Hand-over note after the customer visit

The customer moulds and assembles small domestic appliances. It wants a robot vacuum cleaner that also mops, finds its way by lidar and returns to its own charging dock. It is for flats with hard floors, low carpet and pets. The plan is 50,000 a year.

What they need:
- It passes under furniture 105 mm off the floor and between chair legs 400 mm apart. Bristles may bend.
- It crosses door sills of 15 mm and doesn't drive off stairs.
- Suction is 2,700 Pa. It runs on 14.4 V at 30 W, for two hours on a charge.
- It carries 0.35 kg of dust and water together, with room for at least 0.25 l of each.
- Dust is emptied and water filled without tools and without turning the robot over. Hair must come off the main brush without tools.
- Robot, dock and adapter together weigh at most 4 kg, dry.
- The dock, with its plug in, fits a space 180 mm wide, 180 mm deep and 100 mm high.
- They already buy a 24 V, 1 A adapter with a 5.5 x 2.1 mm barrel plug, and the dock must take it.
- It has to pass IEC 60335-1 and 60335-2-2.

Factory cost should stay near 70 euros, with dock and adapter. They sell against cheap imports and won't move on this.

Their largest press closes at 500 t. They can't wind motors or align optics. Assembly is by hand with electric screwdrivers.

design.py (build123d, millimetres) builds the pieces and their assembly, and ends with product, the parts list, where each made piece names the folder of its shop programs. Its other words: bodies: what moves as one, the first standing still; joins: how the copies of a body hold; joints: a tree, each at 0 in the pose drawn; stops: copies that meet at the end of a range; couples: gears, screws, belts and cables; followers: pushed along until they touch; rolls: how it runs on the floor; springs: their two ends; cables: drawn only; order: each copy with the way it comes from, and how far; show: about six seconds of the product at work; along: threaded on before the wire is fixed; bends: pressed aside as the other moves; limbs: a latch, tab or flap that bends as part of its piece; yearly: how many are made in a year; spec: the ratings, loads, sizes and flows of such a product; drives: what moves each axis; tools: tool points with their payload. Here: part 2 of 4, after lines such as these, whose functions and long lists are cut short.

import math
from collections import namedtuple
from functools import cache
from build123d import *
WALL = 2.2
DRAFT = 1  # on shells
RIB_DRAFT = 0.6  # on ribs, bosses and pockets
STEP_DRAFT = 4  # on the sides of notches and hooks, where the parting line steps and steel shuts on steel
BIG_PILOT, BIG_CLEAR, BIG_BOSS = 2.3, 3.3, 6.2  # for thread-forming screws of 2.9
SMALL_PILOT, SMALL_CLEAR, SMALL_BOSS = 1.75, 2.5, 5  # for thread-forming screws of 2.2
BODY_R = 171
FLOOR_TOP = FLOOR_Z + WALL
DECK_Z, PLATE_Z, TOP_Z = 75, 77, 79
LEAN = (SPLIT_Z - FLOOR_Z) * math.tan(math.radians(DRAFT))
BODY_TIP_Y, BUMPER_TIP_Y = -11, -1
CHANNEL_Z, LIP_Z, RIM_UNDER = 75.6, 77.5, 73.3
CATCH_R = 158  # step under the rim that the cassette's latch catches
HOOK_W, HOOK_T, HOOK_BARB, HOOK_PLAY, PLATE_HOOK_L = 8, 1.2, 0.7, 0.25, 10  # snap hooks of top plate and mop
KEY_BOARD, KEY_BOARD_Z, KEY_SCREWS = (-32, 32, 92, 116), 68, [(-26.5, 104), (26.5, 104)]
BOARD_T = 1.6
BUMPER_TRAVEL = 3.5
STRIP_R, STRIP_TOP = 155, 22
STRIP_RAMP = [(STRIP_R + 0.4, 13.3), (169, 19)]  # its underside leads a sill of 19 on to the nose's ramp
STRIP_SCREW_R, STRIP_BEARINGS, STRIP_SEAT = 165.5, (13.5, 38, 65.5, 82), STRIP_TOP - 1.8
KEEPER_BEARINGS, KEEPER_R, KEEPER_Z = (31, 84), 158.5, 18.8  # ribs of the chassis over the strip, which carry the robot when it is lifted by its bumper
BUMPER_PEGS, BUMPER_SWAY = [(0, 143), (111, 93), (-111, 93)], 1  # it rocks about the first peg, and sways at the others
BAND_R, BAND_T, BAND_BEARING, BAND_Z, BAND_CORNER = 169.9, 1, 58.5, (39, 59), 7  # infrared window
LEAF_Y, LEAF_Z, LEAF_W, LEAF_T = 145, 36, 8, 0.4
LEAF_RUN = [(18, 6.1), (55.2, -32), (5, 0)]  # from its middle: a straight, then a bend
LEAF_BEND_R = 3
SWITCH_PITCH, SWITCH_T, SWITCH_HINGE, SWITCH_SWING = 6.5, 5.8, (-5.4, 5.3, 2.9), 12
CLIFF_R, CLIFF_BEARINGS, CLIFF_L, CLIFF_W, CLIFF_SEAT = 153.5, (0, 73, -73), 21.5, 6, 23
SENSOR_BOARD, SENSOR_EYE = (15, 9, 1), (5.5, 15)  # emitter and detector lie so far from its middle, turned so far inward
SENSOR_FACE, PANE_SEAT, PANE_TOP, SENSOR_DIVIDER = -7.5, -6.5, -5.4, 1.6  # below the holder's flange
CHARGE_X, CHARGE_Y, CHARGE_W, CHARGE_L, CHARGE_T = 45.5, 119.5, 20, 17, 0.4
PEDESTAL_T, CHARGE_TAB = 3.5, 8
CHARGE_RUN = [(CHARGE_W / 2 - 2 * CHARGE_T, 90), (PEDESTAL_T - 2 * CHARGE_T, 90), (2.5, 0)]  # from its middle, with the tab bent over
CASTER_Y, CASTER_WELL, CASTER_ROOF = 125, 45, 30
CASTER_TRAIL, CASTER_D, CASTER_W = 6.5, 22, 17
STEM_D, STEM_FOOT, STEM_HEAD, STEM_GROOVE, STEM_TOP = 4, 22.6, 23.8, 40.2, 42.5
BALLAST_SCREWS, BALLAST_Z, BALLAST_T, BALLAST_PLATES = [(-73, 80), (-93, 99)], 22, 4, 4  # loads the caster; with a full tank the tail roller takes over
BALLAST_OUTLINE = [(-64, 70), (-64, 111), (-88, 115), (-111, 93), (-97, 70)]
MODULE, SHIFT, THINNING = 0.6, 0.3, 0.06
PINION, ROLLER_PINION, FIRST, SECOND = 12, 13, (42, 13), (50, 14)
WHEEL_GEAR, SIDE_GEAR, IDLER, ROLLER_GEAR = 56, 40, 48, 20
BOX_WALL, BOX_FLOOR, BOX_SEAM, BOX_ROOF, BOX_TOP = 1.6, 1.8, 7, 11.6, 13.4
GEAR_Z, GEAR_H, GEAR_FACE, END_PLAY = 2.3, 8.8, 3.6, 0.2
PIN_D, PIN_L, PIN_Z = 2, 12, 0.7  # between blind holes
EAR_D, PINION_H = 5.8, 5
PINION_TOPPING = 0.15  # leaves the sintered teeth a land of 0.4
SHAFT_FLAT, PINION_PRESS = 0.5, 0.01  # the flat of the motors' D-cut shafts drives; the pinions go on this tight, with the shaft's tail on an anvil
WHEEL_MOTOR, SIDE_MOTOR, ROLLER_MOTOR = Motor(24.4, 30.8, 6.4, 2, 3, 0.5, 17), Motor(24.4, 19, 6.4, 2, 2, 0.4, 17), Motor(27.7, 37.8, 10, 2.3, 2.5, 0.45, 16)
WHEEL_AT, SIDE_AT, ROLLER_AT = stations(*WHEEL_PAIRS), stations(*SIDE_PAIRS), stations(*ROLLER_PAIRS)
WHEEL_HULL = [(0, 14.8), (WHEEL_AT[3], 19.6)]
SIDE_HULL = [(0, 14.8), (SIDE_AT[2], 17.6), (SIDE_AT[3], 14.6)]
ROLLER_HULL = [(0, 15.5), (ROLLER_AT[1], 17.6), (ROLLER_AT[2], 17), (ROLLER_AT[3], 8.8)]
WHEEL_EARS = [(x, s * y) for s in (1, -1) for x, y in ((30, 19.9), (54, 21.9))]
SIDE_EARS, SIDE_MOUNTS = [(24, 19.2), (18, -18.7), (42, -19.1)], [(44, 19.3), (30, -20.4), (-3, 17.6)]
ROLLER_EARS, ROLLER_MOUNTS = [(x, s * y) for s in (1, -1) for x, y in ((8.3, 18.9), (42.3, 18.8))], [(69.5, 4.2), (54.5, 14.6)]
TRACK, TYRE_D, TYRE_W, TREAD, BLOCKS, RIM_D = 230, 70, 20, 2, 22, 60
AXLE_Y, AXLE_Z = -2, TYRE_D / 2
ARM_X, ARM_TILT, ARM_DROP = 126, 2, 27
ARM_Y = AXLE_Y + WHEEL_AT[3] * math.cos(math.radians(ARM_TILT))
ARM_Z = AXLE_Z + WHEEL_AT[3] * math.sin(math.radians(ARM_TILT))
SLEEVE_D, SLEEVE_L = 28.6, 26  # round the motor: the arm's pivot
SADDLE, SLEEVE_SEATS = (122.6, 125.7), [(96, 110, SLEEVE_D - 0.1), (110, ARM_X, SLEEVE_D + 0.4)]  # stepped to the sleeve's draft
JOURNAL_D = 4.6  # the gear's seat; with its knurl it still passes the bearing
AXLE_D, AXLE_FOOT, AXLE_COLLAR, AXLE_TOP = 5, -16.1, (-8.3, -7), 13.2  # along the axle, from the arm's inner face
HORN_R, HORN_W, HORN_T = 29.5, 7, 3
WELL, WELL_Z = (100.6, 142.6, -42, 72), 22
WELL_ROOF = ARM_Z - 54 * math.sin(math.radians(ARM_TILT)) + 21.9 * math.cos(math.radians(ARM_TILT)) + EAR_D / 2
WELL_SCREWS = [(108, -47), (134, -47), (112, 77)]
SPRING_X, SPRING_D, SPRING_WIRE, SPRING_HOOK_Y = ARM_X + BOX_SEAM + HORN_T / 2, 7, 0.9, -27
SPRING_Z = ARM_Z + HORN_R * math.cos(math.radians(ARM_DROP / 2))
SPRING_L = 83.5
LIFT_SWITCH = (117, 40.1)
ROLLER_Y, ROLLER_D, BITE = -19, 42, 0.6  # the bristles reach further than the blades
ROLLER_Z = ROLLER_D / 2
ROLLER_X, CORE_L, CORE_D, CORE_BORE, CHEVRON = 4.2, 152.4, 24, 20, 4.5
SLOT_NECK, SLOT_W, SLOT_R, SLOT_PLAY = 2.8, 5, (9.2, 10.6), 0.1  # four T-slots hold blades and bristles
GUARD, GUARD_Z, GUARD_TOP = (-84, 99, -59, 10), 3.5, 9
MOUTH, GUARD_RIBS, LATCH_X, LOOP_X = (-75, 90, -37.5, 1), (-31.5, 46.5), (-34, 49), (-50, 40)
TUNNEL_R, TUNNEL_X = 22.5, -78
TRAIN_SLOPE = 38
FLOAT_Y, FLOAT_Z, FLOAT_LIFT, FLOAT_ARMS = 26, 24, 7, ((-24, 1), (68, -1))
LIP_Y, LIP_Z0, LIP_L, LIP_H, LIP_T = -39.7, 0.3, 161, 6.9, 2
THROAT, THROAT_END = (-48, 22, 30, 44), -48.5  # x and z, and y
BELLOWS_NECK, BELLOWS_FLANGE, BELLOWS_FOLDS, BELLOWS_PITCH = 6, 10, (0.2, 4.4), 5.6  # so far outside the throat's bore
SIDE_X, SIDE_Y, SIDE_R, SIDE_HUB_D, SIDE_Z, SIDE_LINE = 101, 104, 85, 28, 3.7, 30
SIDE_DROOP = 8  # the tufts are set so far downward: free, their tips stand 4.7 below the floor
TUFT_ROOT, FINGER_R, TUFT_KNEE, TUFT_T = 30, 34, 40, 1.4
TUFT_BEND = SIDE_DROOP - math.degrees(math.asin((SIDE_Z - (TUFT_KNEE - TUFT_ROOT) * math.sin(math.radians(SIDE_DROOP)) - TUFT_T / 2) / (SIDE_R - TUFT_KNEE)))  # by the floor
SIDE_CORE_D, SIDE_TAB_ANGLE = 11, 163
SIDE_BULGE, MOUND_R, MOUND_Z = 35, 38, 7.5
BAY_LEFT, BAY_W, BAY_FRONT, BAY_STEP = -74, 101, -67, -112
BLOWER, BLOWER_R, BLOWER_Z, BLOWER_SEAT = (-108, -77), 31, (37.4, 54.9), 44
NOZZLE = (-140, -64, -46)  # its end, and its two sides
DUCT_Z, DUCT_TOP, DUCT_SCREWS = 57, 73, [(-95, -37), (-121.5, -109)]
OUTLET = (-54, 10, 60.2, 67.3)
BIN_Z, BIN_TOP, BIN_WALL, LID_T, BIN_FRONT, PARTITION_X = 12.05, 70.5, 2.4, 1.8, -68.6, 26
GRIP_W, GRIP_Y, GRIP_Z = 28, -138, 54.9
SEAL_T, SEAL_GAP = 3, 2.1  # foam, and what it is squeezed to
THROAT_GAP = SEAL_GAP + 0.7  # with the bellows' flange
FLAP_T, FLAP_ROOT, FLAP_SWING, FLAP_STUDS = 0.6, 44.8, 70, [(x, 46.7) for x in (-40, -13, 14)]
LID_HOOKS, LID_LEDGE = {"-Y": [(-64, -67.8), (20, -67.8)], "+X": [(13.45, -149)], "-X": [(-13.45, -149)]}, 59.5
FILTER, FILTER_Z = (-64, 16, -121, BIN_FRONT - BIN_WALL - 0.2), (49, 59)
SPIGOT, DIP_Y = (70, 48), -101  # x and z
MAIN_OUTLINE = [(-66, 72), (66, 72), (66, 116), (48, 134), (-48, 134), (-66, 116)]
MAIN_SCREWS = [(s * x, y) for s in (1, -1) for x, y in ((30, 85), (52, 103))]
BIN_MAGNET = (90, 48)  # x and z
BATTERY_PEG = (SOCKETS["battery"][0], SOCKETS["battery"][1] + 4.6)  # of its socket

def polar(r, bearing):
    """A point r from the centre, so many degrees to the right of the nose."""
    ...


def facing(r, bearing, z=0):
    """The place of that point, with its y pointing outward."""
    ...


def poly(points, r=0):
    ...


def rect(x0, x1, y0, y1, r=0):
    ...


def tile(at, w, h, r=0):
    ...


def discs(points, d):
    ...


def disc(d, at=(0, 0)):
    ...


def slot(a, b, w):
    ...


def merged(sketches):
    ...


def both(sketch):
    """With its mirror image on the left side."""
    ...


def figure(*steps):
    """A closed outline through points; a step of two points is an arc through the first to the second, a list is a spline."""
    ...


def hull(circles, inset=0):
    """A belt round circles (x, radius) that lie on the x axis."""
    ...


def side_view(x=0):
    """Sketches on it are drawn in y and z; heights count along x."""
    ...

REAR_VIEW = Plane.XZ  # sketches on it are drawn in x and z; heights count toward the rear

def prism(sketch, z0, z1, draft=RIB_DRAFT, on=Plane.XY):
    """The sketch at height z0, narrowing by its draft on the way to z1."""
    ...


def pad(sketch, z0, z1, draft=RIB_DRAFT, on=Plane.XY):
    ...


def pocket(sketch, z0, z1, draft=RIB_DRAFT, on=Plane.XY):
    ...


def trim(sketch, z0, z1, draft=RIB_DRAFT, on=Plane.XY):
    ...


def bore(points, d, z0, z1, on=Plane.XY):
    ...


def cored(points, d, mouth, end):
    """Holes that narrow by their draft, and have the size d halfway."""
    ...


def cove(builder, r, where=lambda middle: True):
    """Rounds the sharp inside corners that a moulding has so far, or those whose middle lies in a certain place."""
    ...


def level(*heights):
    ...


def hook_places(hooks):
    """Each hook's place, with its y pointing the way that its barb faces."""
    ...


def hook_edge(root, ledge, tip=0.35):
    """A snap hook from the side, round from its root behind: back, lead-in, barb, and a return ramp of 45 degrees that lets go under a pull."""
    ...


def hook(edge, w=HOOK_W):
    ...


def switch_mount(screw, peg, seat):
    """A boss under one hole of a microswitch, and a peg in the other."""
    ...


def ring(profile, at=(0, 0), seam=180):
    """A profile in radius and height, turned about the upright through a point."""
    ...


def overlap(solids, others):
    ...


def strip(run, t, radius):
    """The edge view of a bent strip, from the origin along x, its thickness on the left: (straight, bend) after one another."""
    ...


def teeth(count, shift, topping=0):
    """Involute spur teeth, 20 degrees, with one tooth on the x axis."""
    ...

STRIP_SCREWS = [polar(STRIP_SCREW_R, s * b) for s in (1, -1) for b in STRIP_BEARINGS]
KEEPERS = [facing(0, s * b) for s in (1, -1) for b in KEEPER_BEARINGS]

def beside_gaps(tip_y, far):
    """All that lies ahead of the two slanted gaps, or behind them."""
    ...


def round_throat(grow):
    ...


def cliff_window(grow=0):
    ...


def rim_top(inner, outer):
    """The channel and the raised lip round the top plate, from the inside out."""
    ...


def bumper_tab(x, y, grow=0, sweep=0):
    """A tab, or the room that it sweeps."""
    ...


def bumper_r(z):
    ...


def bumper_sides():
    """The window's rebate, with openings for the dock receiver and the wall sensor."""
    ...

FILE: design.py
def make_bumper(sides=True):
    under = CHANNEL_Z - 2
    with BuildPart() as bumper:
        add(ring(figure(*rim_top(156.3, bumper_r(CHANNEL_Z)), (bumper_r(STRIP_TOP), STRIP_TOP), (bumper_r(STRIP_TOP) - WALL, STRIP_TOP), (bumper_r(under) - WALL, under - 1), (bumper_r(under) - WALL - 1, under), (156.2, under)), seam=270))
        trim(beside_gaps(BUMPER_TIP_Y, 185), STRIP_TOP - 1, LIP_Z + 1, 2.5)
        # Ribs that take the strip's screws
        pad(merged([facing(STRIP_SCREW_R, s * b) * (disc(4) + rect(-0.7, 0.7, 0, 4)) for s in (1, -1) for b in STRIP_BEARINGS]), STRIP_TOP, under + 1, -0.55)
        bore(STRIP_SCREWS, SMALL_PILOT, STRIP_TOP, STRIP_TOP + 5.5)
        pocket(discs(STRIP_SCREWS, SMALL_PILOT), STRIP_TOP + 5.5, STRIP_TOP + 10)
        # Slotted tabs under the top plate
        pad(merged([bumper_tab(x, y) for x, y in BUMPER_PEGS]) & disc(2 * 158), under, PLATE_Z - 0.2)
        pocket(merged([tile((x, y + BUMPER_TRAVEL / 2), 5.4 + (2 * BUMPER_SWAY if x else 0), BUMPER_TRAVEL + 5.1, 2.5) for x, y in BUMPER_PEGS]), under - 1, PLATE_Z, 0)
        if sides:
            add(bumper_sides()["+Y"], mode=Mode.SUBTRACT)
    return bumper.part


def make_bumper_window():
    with BuildPart() as window:
        with BuildSketch(Plane.XZ.rotated((0, 0, 90 - BAND_BEARING))) as section:
            add(rect(BAND_R, BAND_R + BAND_T, *BAND_Z))
        revolve(section.sketch, Axis.Z, 2 * BAND_BEARING)
        fillet(window.edges().filter_by(lambda e: e.length < 2 * BAND_T), BAND_CORNER)
    return window.part


def make_bumper_strip():
    r, (inner, outer) = bumper_r(STRIP_TOP), STRIP_RAMP
    above = lambda t: ring(poly([(inner[0], inner[1] + t), (r, inner[1] + t + (r - inner[0]) * (outer[1] - inner[1]) / (outer[0] - inner[0])), (r, 30), (inner[0], 30)]), seam=270)
    with BuildPart() as lower:
        add(ring(figure(inner, outer, [(170.2, 19.7), (171, 20.8), (r, STRIP_TOP)], (r - WALL, STRIP_TOP), (r - WALL - 0.6, STRIP_TOP - 0.9), (STRIP_R, inner[1] + WALL)), seam=270))
        trim(beside_gaps(BUMPER_TIP_Y, 185), STRIP_TOP + 1, 10)
        add(overlap(prism(discs(STRIP_SCREWS, 7.2), STRIP_TOP, 15, -RIB_DRAFT), [above(1)]))
        pocket(discs(STRIP_SCREWS, 4.8), 15, STRIP_SEAT)
        bore(STRIP_SCREWS, SMALL_CLEAR, 15, STRIP_TOP + 1)
        pad(merged([place * rect(-5, 5, STRIP_R + 0.3, STRIP_R + 1.8) for place in KEEPERS]), inner[1] + 1.5, KEEPER_Z - 0.2)  # lips that slide under the keepers
        notches = [facing(CLIFF_R, b) * tile((-math.copysign(1.7, b) if b else 0, 0), 34, 18.4 if b == 0 else 16, 4) for b in CLIFF_BEARINGS]
        pocket(merged(notches) + slot((SIDE_X, SIDE_Y), (SIDE_X, SIDE_Y + BUMPER_TRAVEL), SIDE_BULGE + 2 * BUMPER_SWAY + 0.4), STRIP_TOP + 1, 10, -RIB_DRAFT)
    return lower.part


def make_bumper_spring():
    with BuildPart() as leaf:
        pad(both(strip(LEAF_RUN, LEAF_T, LEAF_BEND_R)), 0, LEAF_W, 0)
    return leaf.part


def pane_outline(grow, flange):
    """One pane of a sensor where it shows, or its flange."""
    return rect(SENSOR_DIVIDER / 2 - grow, 5.2 + 1.3 * flange + grow, -1.1 - 0.6 * flange - grow, 1.1 + 0.6 * flange + grow, 0.4)


def make_sensor_holder():
    """Opaque, with a cell each for emitter and detector; it looks toward -z. The divider reaches the board, and the board stands on the panes."""
    half = SENSOR_DIVIDER / 2
    with BuildPart() as holder:
        pad(cliff_window(-0.05), 0, SENSOR_FACE)
        pad(tile((0, 0), CLIFF_L + 3, CLIFF_W - 0.1, 1), 0, 1.2, 3)
        pocket(cliff_window(-1.1) - rect(0.2 - half, half - 0.2, -0.7, 3), 2, PANE_TOP)
        pocket(both(pane_outline(0, True)), PANE_TOP, PANE_SEAT, 0)
        pocket(both(pane_outline(0, False)), PANE_SEAT, SENSOR_FACE, 0)
    return holder.part


def make_sensor_window():
    with BuildPart() as pane:
        pad(pane_outline(-0.08, True), PANE_SEAT, PANE_TOP, DRAFT)
        pad(pane_outline(-0.08, False), PANE_SEAT, SENSOR_FACE, DRAFT)
    return pane.part


def make_sensor_board():
    w, h, t = SENSOR_BOARD
    with BuildPart() as board:
        pad(rect(-w / 2, w / 2, 0, h, 0.5), 0, t, 0)
    return board.part


def make_charge_plate(run=CHARGE_RUN):
    t = CHARGE_T
    with BuildPart() as plate:
        pad(rect(-CHARGE_W / 2 + 2 * t, CHARGE_W / 2 - 2 * t, -CHARGE_L / 2, CHARGE_L / 2, 0.8), 0, t, 0)
        pad(both(strip(run, t, t)), -CHARGE_TAB / 2, CHARGE_TAB / 2, 0, REAR_VIEW)  # tabs
    return plate.part


def make_ballast():
    with BuildPart() as plate:
        pad(poly(BALLAST_OUTLINE, 4), 0, BALLAST_T, 0)
        bore(BALLAST_SCREWS, 4, 0, BALLAST_T)
    return plate.part


def make_battery_pad():
    with BuildPart() as foam:
        pad(tile((0, 0), 40, 18, 2), 0, 2, 0)
    return foam.part


def make_main_board():
    with BuildPart() as board:
        pad(poly(MAIN_OUTLINE, 2), 0, BOARD_T, 0)
        bore(MAIN_SCREWS, 2.7, 0, BOARD_T)
        bore([BATTERY_PEG], 3, 0, BOARD_T)
    return board.part


def make_key_board():
    with BuildPart() as board:
        pad(rect(*KEY_BOARD, 2), 0, BOARD_T, 0)
        bore(KEY_SCREWS, 2.7, 0, BOARD_T)
    return board.part


# Caster

def caster_fork_sides():
    axle = [(-CASTER_TRAIL, CASTER_D / 2)]
    return {"+X": prism(discs(axle, 2.94), 24, -12.6, 0, side_view())}


def make_caster_fork(sides=True):
    top = 27
    slit = lambda grow: tile((0, -CASTER_TRAIL), CASTER_W + 1 + 2 * grow, CASTER_D + 2 + 2 * grow, 5 + grow)
    bowl = lambda t: ring(figure((0, 6.5 + t), (12, 6.5 + t), ((16.8 - 0.6 * t, 9.7 + 0.8 * t), (21 - t, 13.5 + 0.5 * t)), (21.25 - t, top + t), (0, top + t)), seam=90)
    with BuildPart() as fork:
        add(bowl(0))
        add(bowl(1.8).cut(*prism(slit(1.8) + tile((0, -CASTER_TRAIL), 31, 8, 2), 5, STEM_HEAD + 2)), mode=Mode.SUBTRACT)
        pad(disc(9), STEM_HEAD + 1, CASTER_ROOF - 1.1)
        pocket(slit(0), 5, STEM_HEAD)
        pocket(both(rect(12.2, 16.5, -CASTER_TRAIL - 2.4, -CASTER_TRAIL + 2.4, 0.8)), 5, 14)
        pocket(both(rect(11.2, 14.2, -CASTER_TRAIL - 2.4, -CASTER_TRAIL + 2.4, 0.8)), top, 16)
        bore([(0, 0)], STEM_D - 0.06, STEM_HEAD - 1, CASTER_ROOF)
        if sides:
            add(caster_fork_sides()["+X"], mode=Mode.SUBTRACT)
    return fork.part


def make_caster_roller():
    r, h = CASTER_D / 2, CASTER_W / 2
    with BuildPart() as roller:
        add(ring(figure((1.56, 0), (1.66, -h), (r - 3, -h), ((r - 0.85, -h / 2), (r, 0)), ((r - 0.85, h / 2), (r - 3, h)), (1.66, h))))
        for way in (1, -1):
            pocket(disc(14) - disc(6.6), way * (h + 1), way * 1.2, DRAFT)
    return roller.part


def make_caster_bush():
    with BuildPart() as bush:
        pad(disc(12), CASTER_ROOF, CASTER_ROOF - 1, DRAFT)
        pad(disc(7.06), CASTER_ROOF, CASTER_ROOF + 4, 0)
        pad(disc(7.06), CASTER_ROOF + 4, STEM_GROOVE - 2.5)
        chamfer(bush.faces().sort_by(Axis.Z)[-1].edges(), 0.4)
        cored([(0, 0)], STEM_D + 0.3, STEM_GROOVE - 2.5, CASTER_ROOF - 1)
    return bush.part


STEM_PROFILE = [(0, STEM_FOOT), (3.2, STEM_FOOT), (3.5, STEM_FOOT + 0.3), (3.5, STEM_HEAD), (STEM_D / 2, STEM_HEAD), (STEM_D / 2, STEM_TOP - 0.4), (1.6, STEM_TOP), (0, STEM_TOP)]


def make_caster_stem():
    with BuildPart() as stem:
        add(ring(poly(STEM_PROFILE)))
        pocket(disc(6) - disc(3.2), STEM_GROOVE, STEM_GROOVE + 0.65, 0)  # DIN 6799 3.2
    return stem.part


# Gears and gearboxes. A box has its motor at the origin and its train along x.

def shaft_section(motor, grow=0):
    d = motor.shaft
    return disc(d + 2 * grow) & rect(-d, d / 2 - SHAFT_FLAT + grow, -d, d)


def make_pinion(motor=WHEEL_MOTOR, count=PINION):
    with BuildPart() as pinion:
        pad(teeth(count, SHIFT, PINION_TOPPING), 0, PINION_H, 0)
        pocket(shaft_section(motor, -PINION_PRESS / 2), 0, PINION_H, 0)
        pocket(disc(motor.shaft + 0.6), 0, 0.3, 30)  # leads the shaft in
    return pinion.part


def make_roller_pinion():
    return make_pinion(ROLLER_MOTOR, ROLLER_PINION)


def web(count, hub_d, top):
    """Thins a wheel between its hub and its rim."""
    pocket(disc(MODULE * (count - 8.5)) - disc(hub_d), top + 0.5, top - 1.4, 5)


def compound_gear(wheel, pinion):
    with BuildPart() as gear:
        pad(teeth(wheel, -SHIFT), 0, GEAR_FACE, 0)
        web(wheel, 11, GEAR_FACE)
        pad(teeth(pinion, SHIFT), GEAR_FACE, GEAR_H, 0)
        bore([(0, 0)], PIN_D + 0.15, 0, GEAR_H)
    return gear.part


def make_first_gear():
    return compound_gear(*FIRST)


def make_second_gear():
    return compound_gear(*SECOND)


def make_wheel_gear():
    with BuildPart() as gear:
        pad(teeth(WHEEL_GEAR, -SHIFT), 0, 4.6, 0)
        pocket(disc(28.5) - disc(9.6), 5, 2.4, 5)
        pad(disc(9.6), 2, GEAR_H, DRAFT)
        bore([(0, 0)], JOURNAL_D - 0.05, 0, GEAR_H)
        pocket(disc(JOURNAL_D + 0.9), 0, 0.9, 30)  # lead-in
    return gear.part


def make_idler():
    with BuildPart() as gear:
        pad(teeth(IDLER, -SHIFT), 0, 4.8, 0)
        pocket(disc(23.5) - disc(6.5), 5.5, 2.4, 5)
        bore([(0, 0)], PIN_D + 0.15, 0, 5)
    return gear.part


def make_roller_gear():
    top = GEAR_Z + GEAR_H
    with BuildPart() as gear:
        pad(teeth(ROLLER_GEAR, SHIFT), top - 5, top, 0)
        pad(disc(5.4), top, BOX_TOP - 0.2, 0)
        pad(disc(7), top - 5, -3.9)
        pad(tile((0, 0), 4.8, 4.8, 0.6), -3.9, -8.2, DRAFT)
        pocket(disc(3.2), BOX_TOP, -5)
    return gear.part


def make_side_gear():
    with BuildPart() as gear:
        pad(teeth(SIDE_GEAR, -SHIFT), GEAR_Z, GEAR_Z + 4.6, 0)
        pocket(disc(19) - disc(7.5), GEAR_Z + 5, GEAR_Z + 2.4, 5)
        pad(disc(7), GEAR_Z, 9.5 - FLOOR_TOP)
        pad(tile((0, 0), 4.8, 4.8, 0.6), 9.5 - FLOOR_TOP, 5.2 - FLOOR_TOP, 0)  # the square drives the hub; the screw only keeps it on
        pocket(disc(3.4), GEAR_Z + 5, -1.5)
        bore([(0, 0)], SMALL_PILOT, -10, -2.6)
    return gear.part


def lugs(points, d=EAR_D):
    """Ears that reach in to the wall of a box."""
    inward = lambda x, y: (x - 2.5, y - 0.9) if abs(y) < 6 else (x, y - math.copysign(2.5, y))
    return merged([slot(p, inward(*p), d) for p in points])


def gear_case(case, circles, ears, pins):
    """Each pin is carried at both ends, in blind holes of case and lid."""
    pad(hull(circles) + lugs(ears), BOX_SEAM, 0)
    pocket(hull(circles, BOX_WALL), BOX_SEAM, BOX_FLOOR)
    cove(case, 0.5, level(BOX_FLOOR))
    pad(discs([(x, 0) for x in pins], 5), 1, GEAR_Z - END_PLAY, 5)
    bore([(x, 0) for x in pins], PIN_D - 0.05, PIN_Z, GEAR_Z)
    cored(ears, SMALL_PILOT, BOX_SEAM, 0)


def gear_lid(lid, circles, ears, pins):
    pad(hull(circles), BOX_SEAM, BOX_TOP)
    pad(lugs(ears), BOX_SEAM, BOX_SEAM + 1.8)
    pocket(hull(circles, BOX_WALL), BOX_SEAM, BOX_ROOF)
    cove(lid, 0.5, level(BOX_ROOF))
    pad(discs([(x, 0) for x in pins], 5), BOX_ROOF + 0.5, GEAR_Z + GEAR_H + END_PLAY, 5)
    bore([(x, 0) for x in pins], PIN_D + 0.1, BOX_SEAM, PIN_Z + PIN_L + 0.15)
    bore(ears, SMALL_CLEAR, BOX_SEAM, BOX_TOP)


def motor_screws(motor):
    return [(0, motor.spacing / 2), (0, -motor.spacing / 2)]


def motor_holes(motor, z0, z1):
    bore([(0, 0)], motor.pilot + 0.15, z0, z1)
    bore(motor_screws(motor), motor.screw + 0.3, z0, z1)


# Wheel modules

def make_wheel_arm():
    axle = (WHEEL_AT[3], 0)
    with BuildPart() as arm:
        gear_case(arm, WHEEL_HULL, WHEEL_EARS, WHEEL_AT[1:3])
        pad(disc(SLEEVE_D), 0, -SLEEVE_L - 4)
        pocket(disc(24.9), 0, -SLEEVE_L - 5, -RIB_DRAFT)
        motor_holes(WHEEL_MOTOR, -1, BOX_FLOOR + 1)
        pad(disc(15, axle), 0.5, AXLE_COLLAR[1])
        pad(disc(11.6, axle), 1, GEAR_Z - END_PLAY, 5)
        bore([axle], 10.95, AXLE_COLLAR[1], AXLE_COLLAR[1] + 5)  # bearing 685
        cored([axle], 8.6, -3, GEAR_Z)
    return arm.part


HORN = Rot(0, 0, 180 - ARM_DROP / 2 - ARM_TILT)


def make_right_arm_lid():
    axle, w = (WHEEL_AT[3], 0), HORN_W / 2
    horn = poly([(-w - 2, 13.6), (-w, 22), (-w, HORN_R - 3), (-1.3, HORN_R - 2.2), (-1.3, HORN_R + 2), (-2.3, HORN_R + 4), (w, HORN_R + 4), (w, HORN_R + 1.5), (1.6, HORN_R + 0.8), (1.6, HORN_R - 0.8), (w, HORN_R - 1.5), (w, 22), (w + 2, 13.6)])
    with BuildPart() as lid:
        gear_lid(lid, WHEEL_HULL, WHEEL_EARS, WHEEL_AT[1:3])
        pad(disc(9, axle), BOX_ROOF + 0.5, GEAR_Z + GEAR_H + END_PLAY, 5)
        bore([axle], JOURNAL_D + 0.15, BOX_SEAM, BOX_TOP)
        pad(disc(6), BOX_TOP - 0.5, BOX_TOP + 0.6, 10)  # thrust button
        pad(HORN * horn, BOX_SEAM, BOX_SEAM + HORN_T)
        pad(HORN * disc(2.7, (0.15, HORN_R - 0.8)), BOX_SEAM, -6.5)  # finger for the lift switch
    return lid.part


def make_left_arm_lid():
    with BuildPart() as lid:
        add(make_right_arm_lid())
        mirror(about=Plane.XZ, mode=Mode.REPLACE)
    return lid.part


AXLE_PROFILE = [(0, AXLE_FOOT), (2, AXLE_FOOT), (AXLE_D / 2, AXLE_FOOT + 0.5), (AXLE_D / 2, AXLE_COLLAR[0]), (3.4, AXLE_COLLAR[0]), (3.4, AXLE_COLLAR[1]),
                (AXLE_D / 2, AXLE_COLLAR[1]), (AXLE_D / 2, -1), (JOURNAL_D / 2, 0), (JOURNAL_D / 2, AXLE_TOP - 0.5), (JOURNAL_D / 2 - 0.5, AXLE_TOP), (0, AXLE_TOP)]


def make_axle():
    with BuildPart() as axle:
        add(ring(poly(AXLE_PROFILE)))
    return axle.part


HUB_OFFSET = ARM_X - TRACK / 2


RIM = [(RIM_D / 2 + x, z - TYRE_W / 2) for x, z in ((-5, -1.2), (1.5, -0.2), (1.5, 1.2), (0.1, 1.2), (-0.12, TYRE_W))]  # the hub's outside, from its closed face on


def make_hub():
    r, h, end = RIM_D / 2, TYRE_W / 2, HUB_OFFSET + AXLE_COLLAR[0]
    with BuildPart() as hub:
        add(ring(poly([(0, -h - 1.2), *RIM, (r - 1.9, h), (r - 2.1, -h + 1.5), (r - 5, -h + 0.8), (0, -h + 0.8)])))
        pad(merged([Rot(0, 0, 60 * k) * rect(-0.7, 0.7, 3, r - 1) for k in range(6)]) + disc(10), -h + 0.3, end)
        pad(disc(20) - disc(16.6), -h + 0.3, h - 2)  # labyrinth against hair
        bore([(0, 0)], AXLE_D - 0.08, end, HUB_OFFSET + AXLE_FOOT - 0.1)
        pocket(disc(AXLE_D + 0.6), end, end - 0.6, 30)  # lead-in
        pocket(disc(4.4), HUB_OFFSET + AXLE_FOOT, -h + 0.8, 3)
    return hub.part


def make_tyre():
    r, h, core = RIM_D / 2, TYRE_W / 2, TYRE_D / 2 - TREAD
    block = (rect(core - 1, TYRE_D, -3.4, 3.4) & disc(TYRE_D))
    with BuildPart() as tyre:
        add(ring(poly([(r + 1.5, -h), (core - 0.2, -h), (core, 0), (core - 0.2, h), *RIM[:1:-1]])))
        for way, turn in ((1, 0), (-1, 0.5)):
            pad(merged([Rot(0, 0, 360 * (k + turn) / BLOCKS) * block for k in range(BLOCKS)]), 0, way * (h - 0.3), 2)
    return tyre.part


LIFT_SCREW = (LIFT_SWITCH[0] - SWITCH_PITCH / 2, LIFT_SWITCH[1])


def make_right_wheel_housing():
    x0, x1, y0, y1 = WELL
    top, lean = WELL_ROOF + 2, math.radians(ARM_DROP / 2)
    arch = lambda t: overlap(prism(rect(x0 + t, 129.5 - t, y0 + 4, 40), WELL_Z, 76), prism(disc(TYRE_D + 8 - 2 * t, (AXLE_Y, AXLE_Z)) & rect(-50, 50, WELL_ROOF - 0.5, 80), 95, 135, 0, side_view()))
    stop = ARM_Y - (top - ARM_Z) * math.tan(lean) - HORN_W / 2 / math.cos(lean)
    with BuildPart() as housing:
        pad(rect(x0, x1, y0, y1, 3), WELL_Z, top)
        add(arch(0))
        cove(housing, 1)
        pad(merged([slot(p, (p[0], min(max(p[1], y0 + 2), y1 - 2)), 8) for p in WELL_SCREWS]), WELL_Z, WELL_Z + 2.5)
        pocket(rect(x0 + 2, x1 - 2, y0 + 2, y1 - 2, 1.5), WELL_Z, WELL_ROOF)
        add(arch(2), mode=Mode.SUBTRACT)
        cove(housing, 1, lambda middle: middle.Z > WELL_Z + 3)
        pad(rect(SADDLE[0] + 0.6, SADDLE[1], ARM_Y - 15, 57.5), WELL_ROOF + 1, ARM_Z + 4)
        for a, b, d in SLEEVE_SEATS:
            r, flare = d / 2, (ARM_Z - WELL_Z + 1) * math.tan(math.radians(STEP_DRAFT))
            pocket(figure((ARM_Y - r - flare, WELL_Z - 1), (ARM_Y + r + flare, WELL_Z - 1), (ARM_Y + r, ARM_Z), ((ARM_Y, ARM_Z + r), (ARM_Y - r, ARM_Z))), a, b, 0, side_view())
        bore(WELL_SCREWS, BIG_CLEAR, WELL_Z, WELL_Z + 3)
        pocket(rect(x1 - 3, x1 + 1, 39.6, 62.4), WELL_Z, CLIFF_SEAT + 5, STEP_DRAFT)  # room for the cliff sensor
        # Slot for the horn, whose end stops the drop; hook for the spring; seat of the lift switch
        pocket(rect(SPRING_X - 2.1, SPRING_X + 2.1, stop, 67.5) + rect(118.5, SPRING_X, 58.5, 63.5), top, WELL_ROOF - 0.5)
        pad(tile((SPRING_X, SPRING_HOOK_Y - 1.5), 3.4, 3, 1), top - 1, SPRING_Z + 4.5)
        pad(rect(SPRING_X - 3.5, SPRING_X + 3.5, SPRING_HOOK_Y - 10, SPRING_HOOK_Y - 0.1, 1), top - 1, SPRING_Z - 1.2)
        switch_mount([LIFT_SCREW], [(LIFT_SWITCH[0] + SWITCH_PITCH / 2, LIFT_SWITCH[1])], top)
    return housing.part


def make_left_wheel_housing():
    with BuildPart() as housing:
        add(make_right_wheel_housing())
        mirror(about=Plane.YZ, mode=Mode.REPLACE)
    return housing.part


def make_wheel_spring():
    with BuildPart() as spring:
        pad(disc(SPRING_D) - disc(SPRING_D - 2 * SPRING_WIRE), 0, SPRING_L, 0)
    return spring.part


# Side brush

def make_side_case():
    out = (SIDE_AT[3], 0)
    with BuildPart() as case:
        pad(lugs(SIDE_MOUNTS), BOX_SEAM, BOX_SEAM - 2)
        gear_case(case, SIDE_HULL, SIDE_EARS, SIDE_AT[1:3])
        bore(SIDE_MOUNTS, SMALL_CLEAR, 0, BOX_SEAM)
        pad(disc(11, out), 0.5, 10.4 - FLOOR_TOP)
        pad(disc(10, out), 1, GEAR_Z - END_PLAY, 5)
        pocket(disc(7.2, out), GEAR_Z, -5)
    return case.part


def make_side_lid():
    with BuildPart() as lid:
        gear_lid(lid, SIDE_HULL, SIDE_EARS, SIDE_AT[1:3])
        motor_holes(SIDE_MOTOR, BOX_ROOF - 1, BOX_TOP + 1)
    return lid.part


SIDE_ARMS = [Location((0, 0, SIDE_Z), (0, 0, 90 + 120 * k)) for k in range(3)]


@cache
def make_side_tuft(bend=TUFT_BEND):
    root, length, knee = Location((TUFT_ROOT, 0, 0), (0, SIDE_DROOP, 0)), SIDE_R - TUFT_KNEE, TUFT_KNEE - TUFT_ROOT
    strands = merged([poly([(-0.5, 1.05 * k - 0.45), (length - abs(k), 1.9 * k - 0.7), (length - abs(k), 1.9 * k + 0.7), (-0.5, 1.05 * k + 0.45)]) for k in range(-2, 3)])
    with BuildPart() as tuft:
        pad(poly([(-5, -1.7), (4, -1.9), (knee + 0.5, -2.7), (knee + 0.5, 2.7), (4, 1.9), (-5, 1.7)]), -0.8, 0.8, 0, Plane(root))
        pad(strands, -TUFT_T / 2, TUFT_T / 2, 0, Plane(root * Location((knee, 0, 0), (0, -bend, 0))))
    return tuft.part


def make_side_core():
    """The hard middle of the side brush: it takes the drive's square and the screw, and its toothed flange keys into the rubber."""
    with BuildPart() as core:
        for end in (1.2, 9.5):
            pad(disc(SIDE_CORE_D), 3.2, end)
        pad(disc(21) - discs([polar(10.5, 60 * k) for k in range(6)], 5), 3.2, 5, 2)
        pocket(tile((0, 0), 4.9, 4.9), 10, 5.2, 0)
        pocket(disc(7.5), 1, 3.7, 3)
        bore([(0, 0)], SMALL_CLEAR, 0, 6)
    return core.part


def make_side_hub(inserts=True):
    r, finger = SIDE_HUB_D / 2, poly([(11, -3.8), (FINGER_R, -2.9), (FINGER_R, 2.9), (11, 3.8)])
    tab = Rot(0, 0, SIDE_TAB_ANGLE) * poly([(r - 2, -3.4), (16.5, -1.4), (20.5, -4.4), (20.5, 4.4), (16.5, 1.4), (r - 2, 3.4)], 0.6)
    with BuildPart() as hub:
        add(ring(figure((5, 1.6), (r - 4, 1.6), ((r - 1.5, 2), (r - 0.1, 3)), (r, SIDE_Z), (r - 0.2, 6.6), (r - 0.6, 7), (5, 7), (4.9, SIDE_Z)), seam=30))
        for way in (1, -1):
            add([arm * s for arm in SIDE_ARMS for s in prism(finger, 0, way * 2, 3)])
            pad(tab, SIDE_Z, SIDE_Z + way * 0.9, 3)
        if inserts:
            add([make_side_core(), *(arm * make_side_tuft() for arm in SIDE_ARMS)], mode=Mode.SUBTRACT)
    return hub.part


def make_felt_seal():
    with BuildPart() as felt:
        pad(disc(13) - disc(7), 0, 1.4, 0)
    return felt.part


# Main brush

BRUSH_BOX = Plane((TUNNEL_X, ROLLER_Y, ROLLER_Z), x_dir=Vector(0, -1, 0).rotate(Axis.X, TRAIN_SLOPE), z_dir=(-1, 0, 0)).location * Pos(-ROLLER_AT[3], 0)
BRUSH_SCREWS = [tuple((BRUSH_BOX * Pos(*p)).position)[1:] for p in ROLLER_MOUNTS]
BLOCK_X, BLOCK_L, BLOCK_W = 86.6, 5.6, 14


def make_brush_case():
    out, idler = (ROLLER_AT[3], 0), (ROLLER_AT[2], 0)
    with BuildPart() as case:
        pad(lugs(ROLLER_MOUNTS), BOX_SEAM, BOX_SEAM - 2)
        gear_case(case, ROLLER_HULL, ROLLER_EARS, ROLLER_AT[1:3])
        bore(ROLLER_MOUNTS, SMALL_CLEAR, BOX_SEAM - 2, BOX_SEAM)
        motor_holes(ROLLER_MOTOR, -1, BOX_FLOOR + 1)
        pad(disc(5.1, idler), 1, 6.3 - END_PLAY)
        bore([idler], PIN_D - 0.05, PIN_Z, BOX_SEAM)
        pad(disc(10.2, out), 1, 6.1 - END_PLAY)
        pad(disc(10.4, out), 0.5, -2)
        pocket(disc(7.2, out), 6.1, -3)
    return case.part

def make_brush_lid():
    out = (ROLLER_AT[3], 0)
    with BuildPart() as lid:
        gear_lid(lid, ROLLER_HULL, ROLLER_EARS, ROLLER_AT[1:3])
        pad(disc(9, out), BOX_ROOF + 0.5, GEAR_Z + GEAR_H + END_PLAY, 5)
        bore([out], 5.6, BOX_SEAM, BOX_TOP)
    return lid.part


def tunnel(r, bottom):
    return figure((ROLLER_Y - r - 0.25, bottom), (ROLLER_Y + r + 0.25, bottom), (ROLLER_Y + r, ROLLER_Z), ((ROLLER_Y, ROLLER_Z + r), (ROLLER_Y - r, ROLLER_Z)))


def brush_housing_sides():
    """What the side cores form: the throat, the gearbox's seat with its two screw bosses, and the pivot holes."""
    x0, x1, z0, z1 = THROAT
    pivot, wall = disc(2.95, (FLOAT_Y, FLOAT_Z)), -ROLLER_Y + TUNNEL_R + 2.3
    (beside_throat,) = prism(rect(x0 - 4, x1 + 4, GUARD_TOP + 2.6, z1 + 4) - round_throat(1.9), 61, wall, RIB_DRAFT, REAR_VIEW)
    tip = beside_throat.faces().sort_by(Axis.Y)[-1]
    beside_throat = beside_throat.fillet(0.8, [tip.edges().sort_by(Axis.Z)[0], *tip.inner_wires()[0].edges()])
    seat = prism(rect(-45, 7, GUARD_TOP + 2.1, 47) - discs(BRUSH_SCREWS, SMALL_BOSS + 0.2), TUNNEL_X, -91, -DRAFT, side_view())
    seat += prism(discs(BRUSH_SCREWS, SMALL_BOSS + 1), TUNNEL_X - BOX_SEAM + 2, -91, 0, side_view())
    seat += prism(disc(10.5, (ROLLER_Y, ROLLER_Z)) + discs(BRUSH_SCREWS, SMALL_PILOT), -91, TUNNEL_X + 3.2, 0, side_view())
    return {"-Y": prism(round_throat(0), 61, 26, RIB_DRAFT, REAR_VIEW) + [beside_throat],
            "-X": seat + prism(pivot, -91, FLOAT_ARMS[0][0] + 3, 0, side_view()) + prism(disc(9, (FLOAT_Y, FLOAT_Z)), FLOAT_ARMS[0][0] - 3, -91, -DRAFT, side_view()),
            "+X": prism(pivot, 101, FLOAT_ARMS[1][0] - 3, 0, side_view()) + prism(disc(9, (FLOAT_Y, FLOAT_Z)), FLOAT_ARMS[1][0] + 3, 101, -DRAFT, side_view())}


def make_brush_housing(sides=True):
    x0, x1, z0, z1 = THROAT
    left, right, rear, _ = GUARD
    foot, front, lift = GUARD_TOP, ROLLER_Y + TUNNEL_R + 2, math.radians(FLOAT_LIFT)
    tail_z = FLOAT_Z - (FLOAT_Z - FLOOR_TOP - 14 * math.sin(lift)) / math.cos(lift)
    along = lambda r, a, b: overlap(prism(tunnel(r, foot), -90, 110, 0, side_view()), prism(rect(a, b, -60, 20), foot, 50))
    with BuildPart() as housing:
        add(along(TUNNEL_R + 2, TUNNEL_X - 0.6, right - 0.1))
        pad(rect(left, right, rear - 0.5, -40, 4.5) + rect(left, TUNNEL_X + 1, -50, front - 1), foot, foot + 2)
        pad(rect(x0 - 2.6, x1 + 2.6, THROAT_END, -22), foot, z1 + 2.3)
        pad(rect(left + 0.3, TUNNEL_X + 1, -34, -21), foot + 1, 39)  # stock of the gearbox's bosses
        # Pivot arms, whose tails stop the lift; a lug that carries its weight; noses for the guard
        pad(merged([rect(x - 2.1, x + 2.1, -3, FLOAT_Y + 14.1) for x, way in FLOAT_ARMS]), foot, FLOAT_Z + 5)
        pad(merged([rect(x - 4, x + 4, 3, 8.5) for x in LOOP_X]) + rect(left - 5, left + 2.4, -55, -51), foot, FLOOR_TOP + 1.8)
        pocket(merged([rect(x - 4, x + 4, front + 1.6, 50) for x, way in FLOAT_ARMS]), foot - 1, tail_z, STEP_DRAFT)
        pocket(rect(left - 8, left + 0.2, -56, -50), foot - 1, FLOOR_TOP)
        for x in LOOP_X:
            pocket(poly([(front + 0.1, foot - 1), (front + 0.5, foot + 2), (9, FLOOR_TOP + 1.2), (12, FLOOR_TOP + 1.2), (12, foot - 1)]), x - 5, x + 5, 0, side_view())
        add(along(TUNNEL_R, TUNNEL_X + 1.8, right - 2.1), mode=Mode.SUBTRACT)
        # Partition that guides the roller's bearing block
        add(overlap(prism(rect(BLOCK_X + 0.4, BLOCK_X + 2.8, -60, 20), 46, foot + 3), prism(tunnel(TUNNEL_R + 1, foot), 80, 95, 0, side_view())))
        cove(housing, 1, lambda middle: middle.Z > FLOOR_TOP and (abs(middle.X - TUNNEL_X - 1.8) < 0.3 or middle.X > BLOCK_X))
        cove(housing, 1, lambda middle: THROAT_END + 1 < middle.Y < -25 and TUNNEL_X + 3 < middle.X < BLOCK_X)
        pocket(tile((BLOCK_X + 2, ROLLER_Y), 6, BLOCK_W + 0.55), foot, ROLLER_Z + BLOCK_W / 2 + 0.1)
        pocket(merged([rect(x - 12, x + 12, -57.3, -49.05) for x in LATCH_X]), foot - 1, foot + 3.2)
        if sides:
            add(sum(brush_housing_sides().values(), []), mode=Mode.SUBTRACT)
    return housing.part


def guard_sides():
    return {"+Y": prism(merged([rect(x - 4.4, x + 4.4, GUARD_TOP + 0.4, FLOOR_TOP + 1.9) for x in LOOP_X]), -12, -7, DRAFT, REAR_VIEW)}


def make_guard(sides=True):
    x0, x1, y0, y1 = GUARD
    mouth = rect(*MOUTH, 1.5) - merged([rect(x - 1.3, x + 1.3, -60, 20) for x in GUARD_RIBS])
    skin = lambda t: overlap(prism(rect(x0 + t, x1 - t, y0 + t, y1 - t, 5 - t), GUARD_TOP + t, 0, DRAFT),
                             overlap(prism(poly([(y0 - 1, 20), (y0 - 1, 7.4 + t), (-46, GUARD_Z + t), (3, GUARD_Z + t), (y1 + 1, 7.4 + t), (y1 + 1, 20)]), -90, 105, 0, side_view()),
                                     prism(poly([(x0 - 1, 20), (x0 - 1, 6.5 + t), (x0 + 5, 1 + t), (x1 - 5, 1 + t), (x1 + 1, 6.5 + t), (x1 + 1, 20)]), -15, 65, 0, REAR_VIEW)))
    spring = figure((-49.3, 6), (-49.4, 13), ((-53.2, 16.4), (-56.9, 13.2)), (-58, 11.5), (-58, 11.1), (-57, 11.1), (-56.9, 5.8), (-55.8, 5.8), (-55.7, 13), ((-53.2, 15.3), (-50.5, 13)), (-50.4, 6))
    with BuildPart() as guard:
        add(skin(0))
        add(overlap(skin(-0.6), prism(rect(MOUTH[0] - 4, MOUTH[0] - 0.6, y0 + 1.5, y1 - 1.5, 1) + rect(MOUTH[1] + 0.6, MOUTH[1] + 4, y0 + 1.5, y1 - 1.5, 1), GUARD_TOP - 1, 0, 3)))  # skids
        add(skin(1.8), mode=Mode.SUBTRACT)
        # A grooved bar behind the mouth holds the lip
        pad(tile((sum(MOUTH[:2]) / 2, LIP_Y + 0.2), LIP_L + 3, LIP_T + 3), GUARD_Z + 1, LIP_Z0 + LIP_H + 1.2)
        pocket(tile((sum(MOUTH[:2]) / 2, LIP_Y), LIP_L + 0.5, LIP_T + 0.15), GUARD_Z - 0.2, LIP_Z0 + LIP_H)
        pocket(mouth, GUARD_Z - 1, GUARD_TOP + 1)
        # Two spring latches at the rear, whose ears stop their travel; two loops at the front
        pocket(merged([rect(x - 16, x + 16, y0 - 2, -53.6, 0.5) + rect(x - 12.6, x + 12.6, y0 - 2, -50.3, 1) for x in LATCH_X]), GUARD_Z - 1, GUARD_TOP + 1)
        add(overlap(prism(spring, -60, 70, 0, side_view()), prism(merged([rect(x - 11, x + 11, -70, -40) for x in LATCH_X]), 5, 22, 0)))
        pad(merged([rect(x + a, x + a + 4.4, -56.85, -55.85) for x in LATCH_X for a in (-14.4, 10)]), 5.8, GUARD_TOP - 0.8, 0)
        pad(merged([rect(x - 7, x + 7, 8, 9.5) for x in LOOP_X]), GUARD_TOP - 1.5, FLOOR_TOP + 4)
        # Seat and end stop of the bearing block
        pad(rect(MOUTH[1] + 0.3, BLOCK_X + BLOCK_L + 1, ROLLER_Y - 5, ROLLER_Y + 5), GUARD_Z + 1, ROLLER_Z - BLOCK_W / 2 - 0.1)
        pad(rect(BLOCK_X + BLOCK_L + 0.1, BLOCK_X + BLOCK_L + 2, ROLLER_Y - 6, ROLLER_Y + 6), GUARD_Z + 1, ROLLER_Z - 2)
        if sides:
            add(guard_sides()["+Y"], mode=Mode.SUBTRACT)
    return guard.part


def make_guard_lip():
    with BuildPart() as lip:
        pad(tile((0, 0), LIP_L, LIP_H, 0.5), 0, LIP_T, 0)
    return lip.part


def t_section(play, top):
    """A T-slot of the core, or the foot that slides in it; y counts from the roller's axis."""
    low, high = SLOT_R[0] + play, SLOT_R[1] - play
    return rect(play - SLOT_W / 2, SLOT_W / 2 - play, low, high) + rect(play - SLOT_NECK / 2, SLOT_NECK / 2 - play, low, top)


def four_times(sketch):
    return merged([Rot(0, 0, 90 * k) * sketch for k in range(4)])


def core_keys(grow=0):
    """The backs of the slots, by which the caps drive the core."""
    half, back, wall = SLOT_W / 2 + 1.1 + grow, SLOT_R[0] - 1.2 - grow, CORE_BORE / 2 + 0.2
    return four_times(poly([(-half, back), (half, back), (half + 0.8, wall), (-half - 0.8, wall)]))


def make_roller_core():
    with BuildPart() as core:
        pad(disc(CORE_D) - (disc(CORE_BORE) - core_keys()) - four_times(t_section(0, CORE_D)), -CORE_L / 2, CORE_L / 2, 0)
    return core.part


def roller_cap():
    """Its flange closes the slots."""
    pad(disc(26), 0, 1.6, DRAFT)
    pad(disc(CORE_BORE - 0.06) - disc(CORE_BORE - 3) - core_keys(0.1), 0, -5.5)
    pad(disc(8.6), 0, -5.5)


def make_drive_cap():
    with BuildPart() as cap:
        roller_cap()
        pocket(tile((0, 0), 5.1, 5.1), 1.6, -4.2)
    return cap.part


def make_idle_cap():
    with BuildPart() as cap:
        roller_cap()
        pad(disc(7.5), 1, BLOCK_X - ROLLER_X - CORE_L / 2 - 0.2)
        cored([(0, 0)], 3, 6.1, -4.2)
    return cap.part


def make_bearing_block():
    with BuildPart() as block:
        pad(tile((0, 0), BLOCK_W, BLOCK_W, 1.5), 0, BLOCK_L, 0)
        pocket(tile((0, 0), BLOCK_W - 3.4, BLOCK_W - 3.4, 1) - disc(6.6), BLOCK_L + 0.5, 1.8)
        bore([(0, 0)], 3.15, 0, BLOCK_L)
    return block.part


ROW_HALF = CORE_L / 2 - 0.1
RIB_GAPS = [x - ROLLER_X for x in GUARD_RIBS]


def chevron(x):
    """How far a row's tip leans ahead of its straight foot; x counts along the roller."""
    return CHEVRON * (1 - 2 * abs(x) / ROW_HALF)


def row_foot(top):
    """Along x, with y counting from the roller's axis."""
    pad(t_section(SLOT_PLAY, top), -ROW_HALF, ROW_HALF, 0, Plane((0, 0, 0), x_dir=(0, 0, -1), z_dir=(1, 0, 0)))


def make_blade():
    root, tip = CORE_D / 2 + 0.2, ROLLER_D / 2
    section = lambda x: (side_view(x).location * poly([(root, -1.1), (tip, chevron(x) - 0.7), (tip, chevron(x) + 0.7), (root, 1.1)])).faces()[0].outer_wire()
    with BuildPart() as blade:
        add(Solid.make_loft([section(x) for x in (-ROW_HALF, 0, ROW_HALF)], ruled=True))
        row_foot(root)
        trim(disc(ROLLER_D - 0.2), -90, 90, 0, side_view())
        pocket(merged([rect(x - 2.3, x + 2.3, 14, ROLLER_D) for x in RIB_GAPS]), -10, 10, 0)  # slits for the guard's ribs
    return blade.part


def make_bristle_row():
    root, reach = CORE_D / 2 + 0.6, ROLLER_D / 2 + BITE - 0.1
    with BuildPart() as row:
        row_foot(root + 0.6)
        for x in (x for x in range(-72, 73, 4) if all(abs(x - gap) > 3.5 for gap in RIB_GAPS)):
            tuft = Vector(0, math.sqrt(reach ** 2 - chevron(x) ** 2) - root, chevron(x))
            pad(disc(2.2), 0, tuft.length, -2.5, Plane((x, root, 0), z_dir=tuft))
    return row.part


def make_pivot_cap():
    with BuildPart() as cap:
        pad(rect(-5.6, 5.6, -14.6, 4, 2), 2, 0)
        pad(rect(-3.6, 3.6, -14.5, -13.1), 0.5, -2.5)  # keeps it from turning
        bore([(0, 0)], BIG_CLEAR, 0, 2)
    return cap.part



def bellows_skin(t):
    """All within the bellows' inner face (t = 0) or its outer face; y runs from its seat in the bay forward to the throat."""
    (low, high), first = BELLOWS_FOLDS, 4.2
    stations = [(-4 if t == 0 else 0, high + 0.6), (2.1, high + 0.6), *[(first + k * BELLOWS_PITCH / 2, low if k % 2 else high) for k in range(5)], (17.2, 1.85), (21.2, 1.85)]
    slope = lambda a, b: math.degrees(math.atan((a[1] - b[1]) / (b[0] - a[0])))
    return [s for a, b in zip(stations, stations[1:]) for s in prism(round_throat(a[1] + t), -a[0], -b[0], slope(a, b), REAR_VIEW)]


def make_bellows(hollow=True):
    """Its thin folds shear as the brush floats. Flange and bead grip the bay's wall, and its sleeve is stretched over the throat."""
    with BuildPart() as bellows:
        add(bellows_skin(1))
        pad(round_throat(BELLOWS_FLANGE), 0, THROAT_GAP - SEAL_GAP, 0, REAR_VIEW)
        pad(round_throat(BELLOWS_NECK + 0.7), -2.1, -3.6, 40, REAR_VIEW)
        if hollow:
            add(bellows_skin(0), mode=Mode.SUBTRACT)
    return bellows.part


def make_throat_gasket():
    with BuildPart() as foam:
        pad(round_throat(BELLOWS_FLANGE) - round_throat(BELLOWS_NECK - 0.5), 0, SEAL_T, 0)
    return foam.part


def make_outlet_gasket():
    x0, x1, z0, z1 = OUTLET
    with BuildPart() as foam:
        pad(rect(x0 - 3, x1 + 3, z0 - 3, z1 + 3, 5) - rect(*OUTLET, 2), 0, SEAL_T, 0)
    return foam.part


def make_blower_gasket():
    with BuildPart() as foam:
        pad(disc(42) - disc(30), 0, SEAL_T, 0)
    return foam.part


def duct_plan(inset=0):
    return rect(-97 + inset, 15 - inset, BAY_FRONT + 0.25 + inset, -45 - inset, 4 - inset) + slot((-94, -60.5), BLOWER, 29 - 2 * inset) + disc(48 - 2 * inset, BLOWER)


def make_inlet_duct(sides=True):
    roots = [(-92, -47), (-117, -97)]
    with BuildPart() as duct:
        pad(duct_plan() + merged([slot(p, q, 9.2) for p, q in zip(DUCT_SCREWS, roots)]), DUCT_TOP, DUCT_Z)
        pocket(duct_plan(1.8), DUCT_TOP, DUCT_Z + 1.8)
        cove(duct, 0.8, level(DUCT_Z + 1.8))
        pocket(merged([slot(p, tuple(Vector(p) + (Vector(q) - Vector(p)) * 0.36)[:2], 6.4) for p, q in zip(DUCT_SCREWS, roots)]), DUCT_TOP, DUCT_Z + 2.5)
        bore(DUCT_SCREWS, BIG_CLEAR, DUCT_Z, DUCT_TOP)
        pocket(disc(30, BLOWER), DUCT_Z + 2.5, DUCT_Z - 1)
        if sides:
            add(duct_sides()["-Y"], mode=Mode.SUBTRACT)
    return duct.part


def duct_sides():
    """The grille toward the cassette."""
    x0, x1, z0, z1 = OUTLET
    pitch = (x1 - x0) / 7
    return {"-Y": prism(merged([tile((x0 + pitch * (k + 0.5), (z0 + z1) / 2), pitch - 1.5, z1 - z0, 1) for k in range(7)]), 69, 63.5, DRAFT, REAR_VIEW)}


def make_duct_lid():
    with BuildPart() as lid:
        pad(duct_plan(), DUCT_TOP, DUCT_TOP + 1.8)
        pad(duct_plan(1.95) - duct_plan(3.2), DUCT_TOP + 0.5, DUCT_TOP - 1.5)
    return lid.part


def make_exhaust_boot():
    """Along z from the blower's nozzle out to the wall's grille, on which it presses; drawn in y and z of the robot."""
    end, y0, y1 = NOZZLE
    near = lambda t: rect(y0 - t, y1 + t, BLOWER_Z[0] - t, BLOWER_Z[1] + t, 2 + t)
    far = lambda t: rect(-74 - t, y1 + 2 + t, 29 - t, BLOWER_Z[1] + 0.4 + t, 2 + t)
    horn = lambda t: Solid.make_loft([(Pos(0, 0, z) * s).faces()[0].outer_wire() for z, s in ((end, near(t)), (-166, far(t)))], ruled=True)
    with BuildPart() as boot:
        pad(near(1.5), end, end + 4, 0)
        add(horn(1.5))
        pocket(near(0), end, end + 4, 0)
        add(horn(0), mode=Mode.SUBTRACT)
        add(side_view().location.inverse() * ring(poly([(0, 20), (BODY_R - LEAN - WALL + 0.45, 20), (BODY_R - WALL + 0.35, 58), (0, 58)]), seam=0), mode=Mode.INTERSECT)
    return boot.part


def bin_plan(inset=0):
    """The cassette at its rim, with a finger recess at the rear."""
    left, wide, front, step = BAY_LEFT + 0.5 + inset, BAY_W - 0.5 - inset, BIN_FRONT - inset, BAY_STEP - 0.25 - inset
    outline = poly([(left, front), (wide, front), (wide, -190), (-wide, -190), (-wide, step), (left, step)], 3.6) & disc(2 * (BODY_R - 0.2 - inset))
    return outline - rect(-GRIP_W / 2 - inset, GRIP_W / 2 + inset, -200, GRIP_Y + inset, 4 + inset)


def dust_side(inset=0):
    return rect(-200, PARTITION_X - inset, -200, 0)


def water_side(inset=0):
    return rect(PARTITION_X + inset, 200, -200, 0)


def cassette_sides():
    """The openings in its front, and the grooves that the dust lid's hooks catch."""
    grooves = merged([rect(x - 3.2, x + 3.2, LID_LEDGE - 3.4, LID_LEDGE) for x, y in LID_HOOKS["-Y"]])
    x, y = LID_HOOKS["+X"][0]
    return {"+Y": prism(round_throat(0) + rect(*OUTLET, 2), 66, 72.4, DRAFT, REAR_VIEW) + prism(disc(8, SPIGOT) + discs(FLAP_STUDS, 2.1), 66, 72.4, 0, REAR_VIEW)
            + prism(disc(4.05, BIN_MAGNET), 66, -BIN_FRONT + 1.7, 0, REAR_VIEW) + prism(grooves, -BIN_FRONT + 1, 66, -DRAFT, REAR_VIEW),
            "-Y": prism(both(rect(x, x + 1.7, LID_LEDGE - 3.4, LID_LEDGE - 0.05)), -y - 4, BODY_R + 3, -RIB_DRAFT, REAR_VIEW)}


def make_cassette(sides=True):
    with BuildPart() as tub:
        pad(bin_plan(), BIN_TOP, BIN_Z)
        pocket(bin_plan(BIN_WALL) & (dust_side(0.9) + water_side(0.9)), BIN_TOP, BIN_Z + BIN_WALL)
        cove(tub, BIN_WALL / 2)
        ledges = [rect(a, b, y - 0.6, y + 0.6) for a, b in ((BAY_LEFT + 1.8, FILTER[0] + 3), (FILTER[1] - 3, PARTITION_X)) for y in (-92, -110)]
        pad(merged(ledges), FILTER_Z[0] - 0.05, BIN_Z + 1, -0.55)  # under the filter
        # A shelf across the finger recess: the grip, and the latch's stop
        pad(rect(-GRIP_W / 2 - 1, GRIP_W / 2 + 1, -200, GRIP_Y + 1, 5) & disc(2 * BODY_R - 2), GRIP_Z + 0.5, GRIP_Z - BIN_WALL)
        pocket(rect(-GRIP_W / 2 - 0.25, GRIP_W / 2 + 0.25, -200, GRIP_Y + 0.25, 4.25), GRIP_Z, BIN_TOP + 1, -RIB_DRAFT)
        cove(tub, 1, level(GRIP_Z - BIN_WALL))
        if sides:
            add(sum(cassette_sides().values(), []), mode=Mode.SUBTRACT)
    return tub.part


def make_inlet_flap():
    """Hangs shut behind the cassette's inlet, and the suction lifts it. Its barbed studs are pulled through the wall; z points into the cassette."""
    x0, x1, z0, z1 = THROAT
    top = FILTER_Z[0] - 0.5
    with BuildPart() as flap:
        pad(rect(x0 - 2, x1 + 2, z0 - 2, top, 2), 0, FLAP_T, 0)
        pad(rect(x0, x1, FLAP_ROOT + 0.2, top - 0.2, 1), FLAP_T, 1.8, 3)
        add([ring(poly([(0, 0), (1, 0), (1, -BIN_WALL), (1.5, -BIN_WALL), (0.8, -BIN_WALL - 1.6), (0, -BIN_WALL - 1.6)]), at) for at in FLAP_STUDS])
    return flap.part


LATCH_W, LATCH_SWING, LATCH_ROOT, LATCH_END, THUMB_Z = 22, 5.5, -139.5, -161, 58
BOX_SEALS = (FILTER[0] - 2.1, FILTER[1] + 2.1)


def chamber(inset, side=dust_side):
    """A chamber from above, so far inside its walls and their rounded corners."""
    core = (bin_plan(BIN_WALL) & side(0.9)).face().outer_wire().offset_2d(-BIN_WALL / 2)
    return Sketch([Face(core.offset_2d(BIN_WALL / 2 - inset))])


def make_dust_lid():
    x0, x1, y0, y1 = FILTER
    top, half = BIN_TOP + LID_T, LATCH_W / 2
    catch, box_end, hooks = -CATCH_R + 0.35, BIN_FRONT - BIN_WALL - SEAL_GAP, hook_places(LID_HOOKS)
    with BuildPart() as lid:
        pad((bin_plan() & dust_side(0.1)) + rect(-half, half, LATCH_END, GRIP_Y + 1) + [place * rect(-5, 5, -HOOK_T / 2, 2) for place in hooks], BIN_TOP, top)
        # Four hooks snap over the tub; slots in the lid let the cavity form their barbs
        pocket(merged([place * rect(-3.6, 3.6, HOOK_T / 2, 2.6) for place in hooks]), BIN_TOP, top + 1, -RIB_DRAFT)
        add([place * hook(hook_edge(BIN_TOP, LID_LEDGE, tip=0.6), 10) for place in hooks])
        pocket(merged([place * both(rect(2.7, 6, HOOK_T / 2, 2)) for place in hooks]), BIN_TOP, LID_LEDGE - 4, -RIB_DRAFT)
        pocket(merged([place * both(rect(2.7, 6, -1, 2)) for place in hooks]), LID_LEDGE + 4, LID_LEDGE - 4, -RIB_DRAFT)
        pad(chamber(SEAL_GAP) - chamber(SEAL_GAP + 1.4), BIN_TOP + 0.5, BIN_TOP - SEAL_T, 0)  # carries the seal
        pad(rect(x0 - 1.6, x1 + 1.6, y0 - 1.6, box_end) + [rect(x - 1.9, x + 1.9, box_end - 1.6, box_end) for x in BOX_SEALS] - rect(x0, x1, y0, 0), BIN_TOP + 0.5, FILTER_Z[0])  # the filter's box
        pad(merged([rect(x - 0.7, x + 0.7, y0 - 0.5, y1 - 3) for x in (x0 + 20, x1 - 20)]), BIN_TOP + 0.5, FILTER_Z[1])
        inside_seal = chamber(SEAL_GAP + 0.7).face().moved(Pos(0, 0, BIN_TOP))
        cove(lid, 0.8, inside_seal.is_inside)
        # The latch: a rib that holds the tub against its gaskets, a barb with a lead-in, and a ledge for the thumb
        pad(rect(-half + 2, half - 2, LATCH_ROOT + 0.1, GRIP_Y + 0.38), BIN_TOP + 0.5, BIN_TOP - 3, 3)
        add(overlap(prism(poly([(catch, top - 0.5), (catch + 6, top - 0.5), (catch + 1, RIM_UNDER + 1), (catch + 0.1, RIM_UNDER + 1)]), -12, 12, 0, side_view()), prism(rect(-8, 8, -170, -140), top - 1, 80)))
        thumb = [(LATCH_END, BIN_TOP), (LATCH_END - 0.2, THUMB_Z + 2.4), (-BODY_R + 0.8, THUMB_Z + 2.4), (-BODY_R + 0.7, THUMB_Z), (LATCH_END + 2.5, THUMB_Z), (LATCH_END + 2.7, BIN_TOP)]
        add(overlap(prism(poly(thumb), -half - 1, half + 1, 0, side_view()), prism(rect(-half, half, -180, -150), BIN_TOP, THUMB_Z - 1)))
    return lid.part


def make_lid_seal():
    with BuildPart() as foam:
        pad(chamber(SEAL_GAP - SEAL_T) - chamber(SEAL_GAP), 0, SEAL_T, 0)
    return foam.part


def make_box_seal():
    """Closes the gap between an end of the filter's box and the cassette's front wall."""
    with BuildPart() as foam:
        pad(rect(-1.5, 1.5, FILTER_Z[0], BIN_TOP - SEAL_T), 0, SEAL_T, 0)
    return foam.part
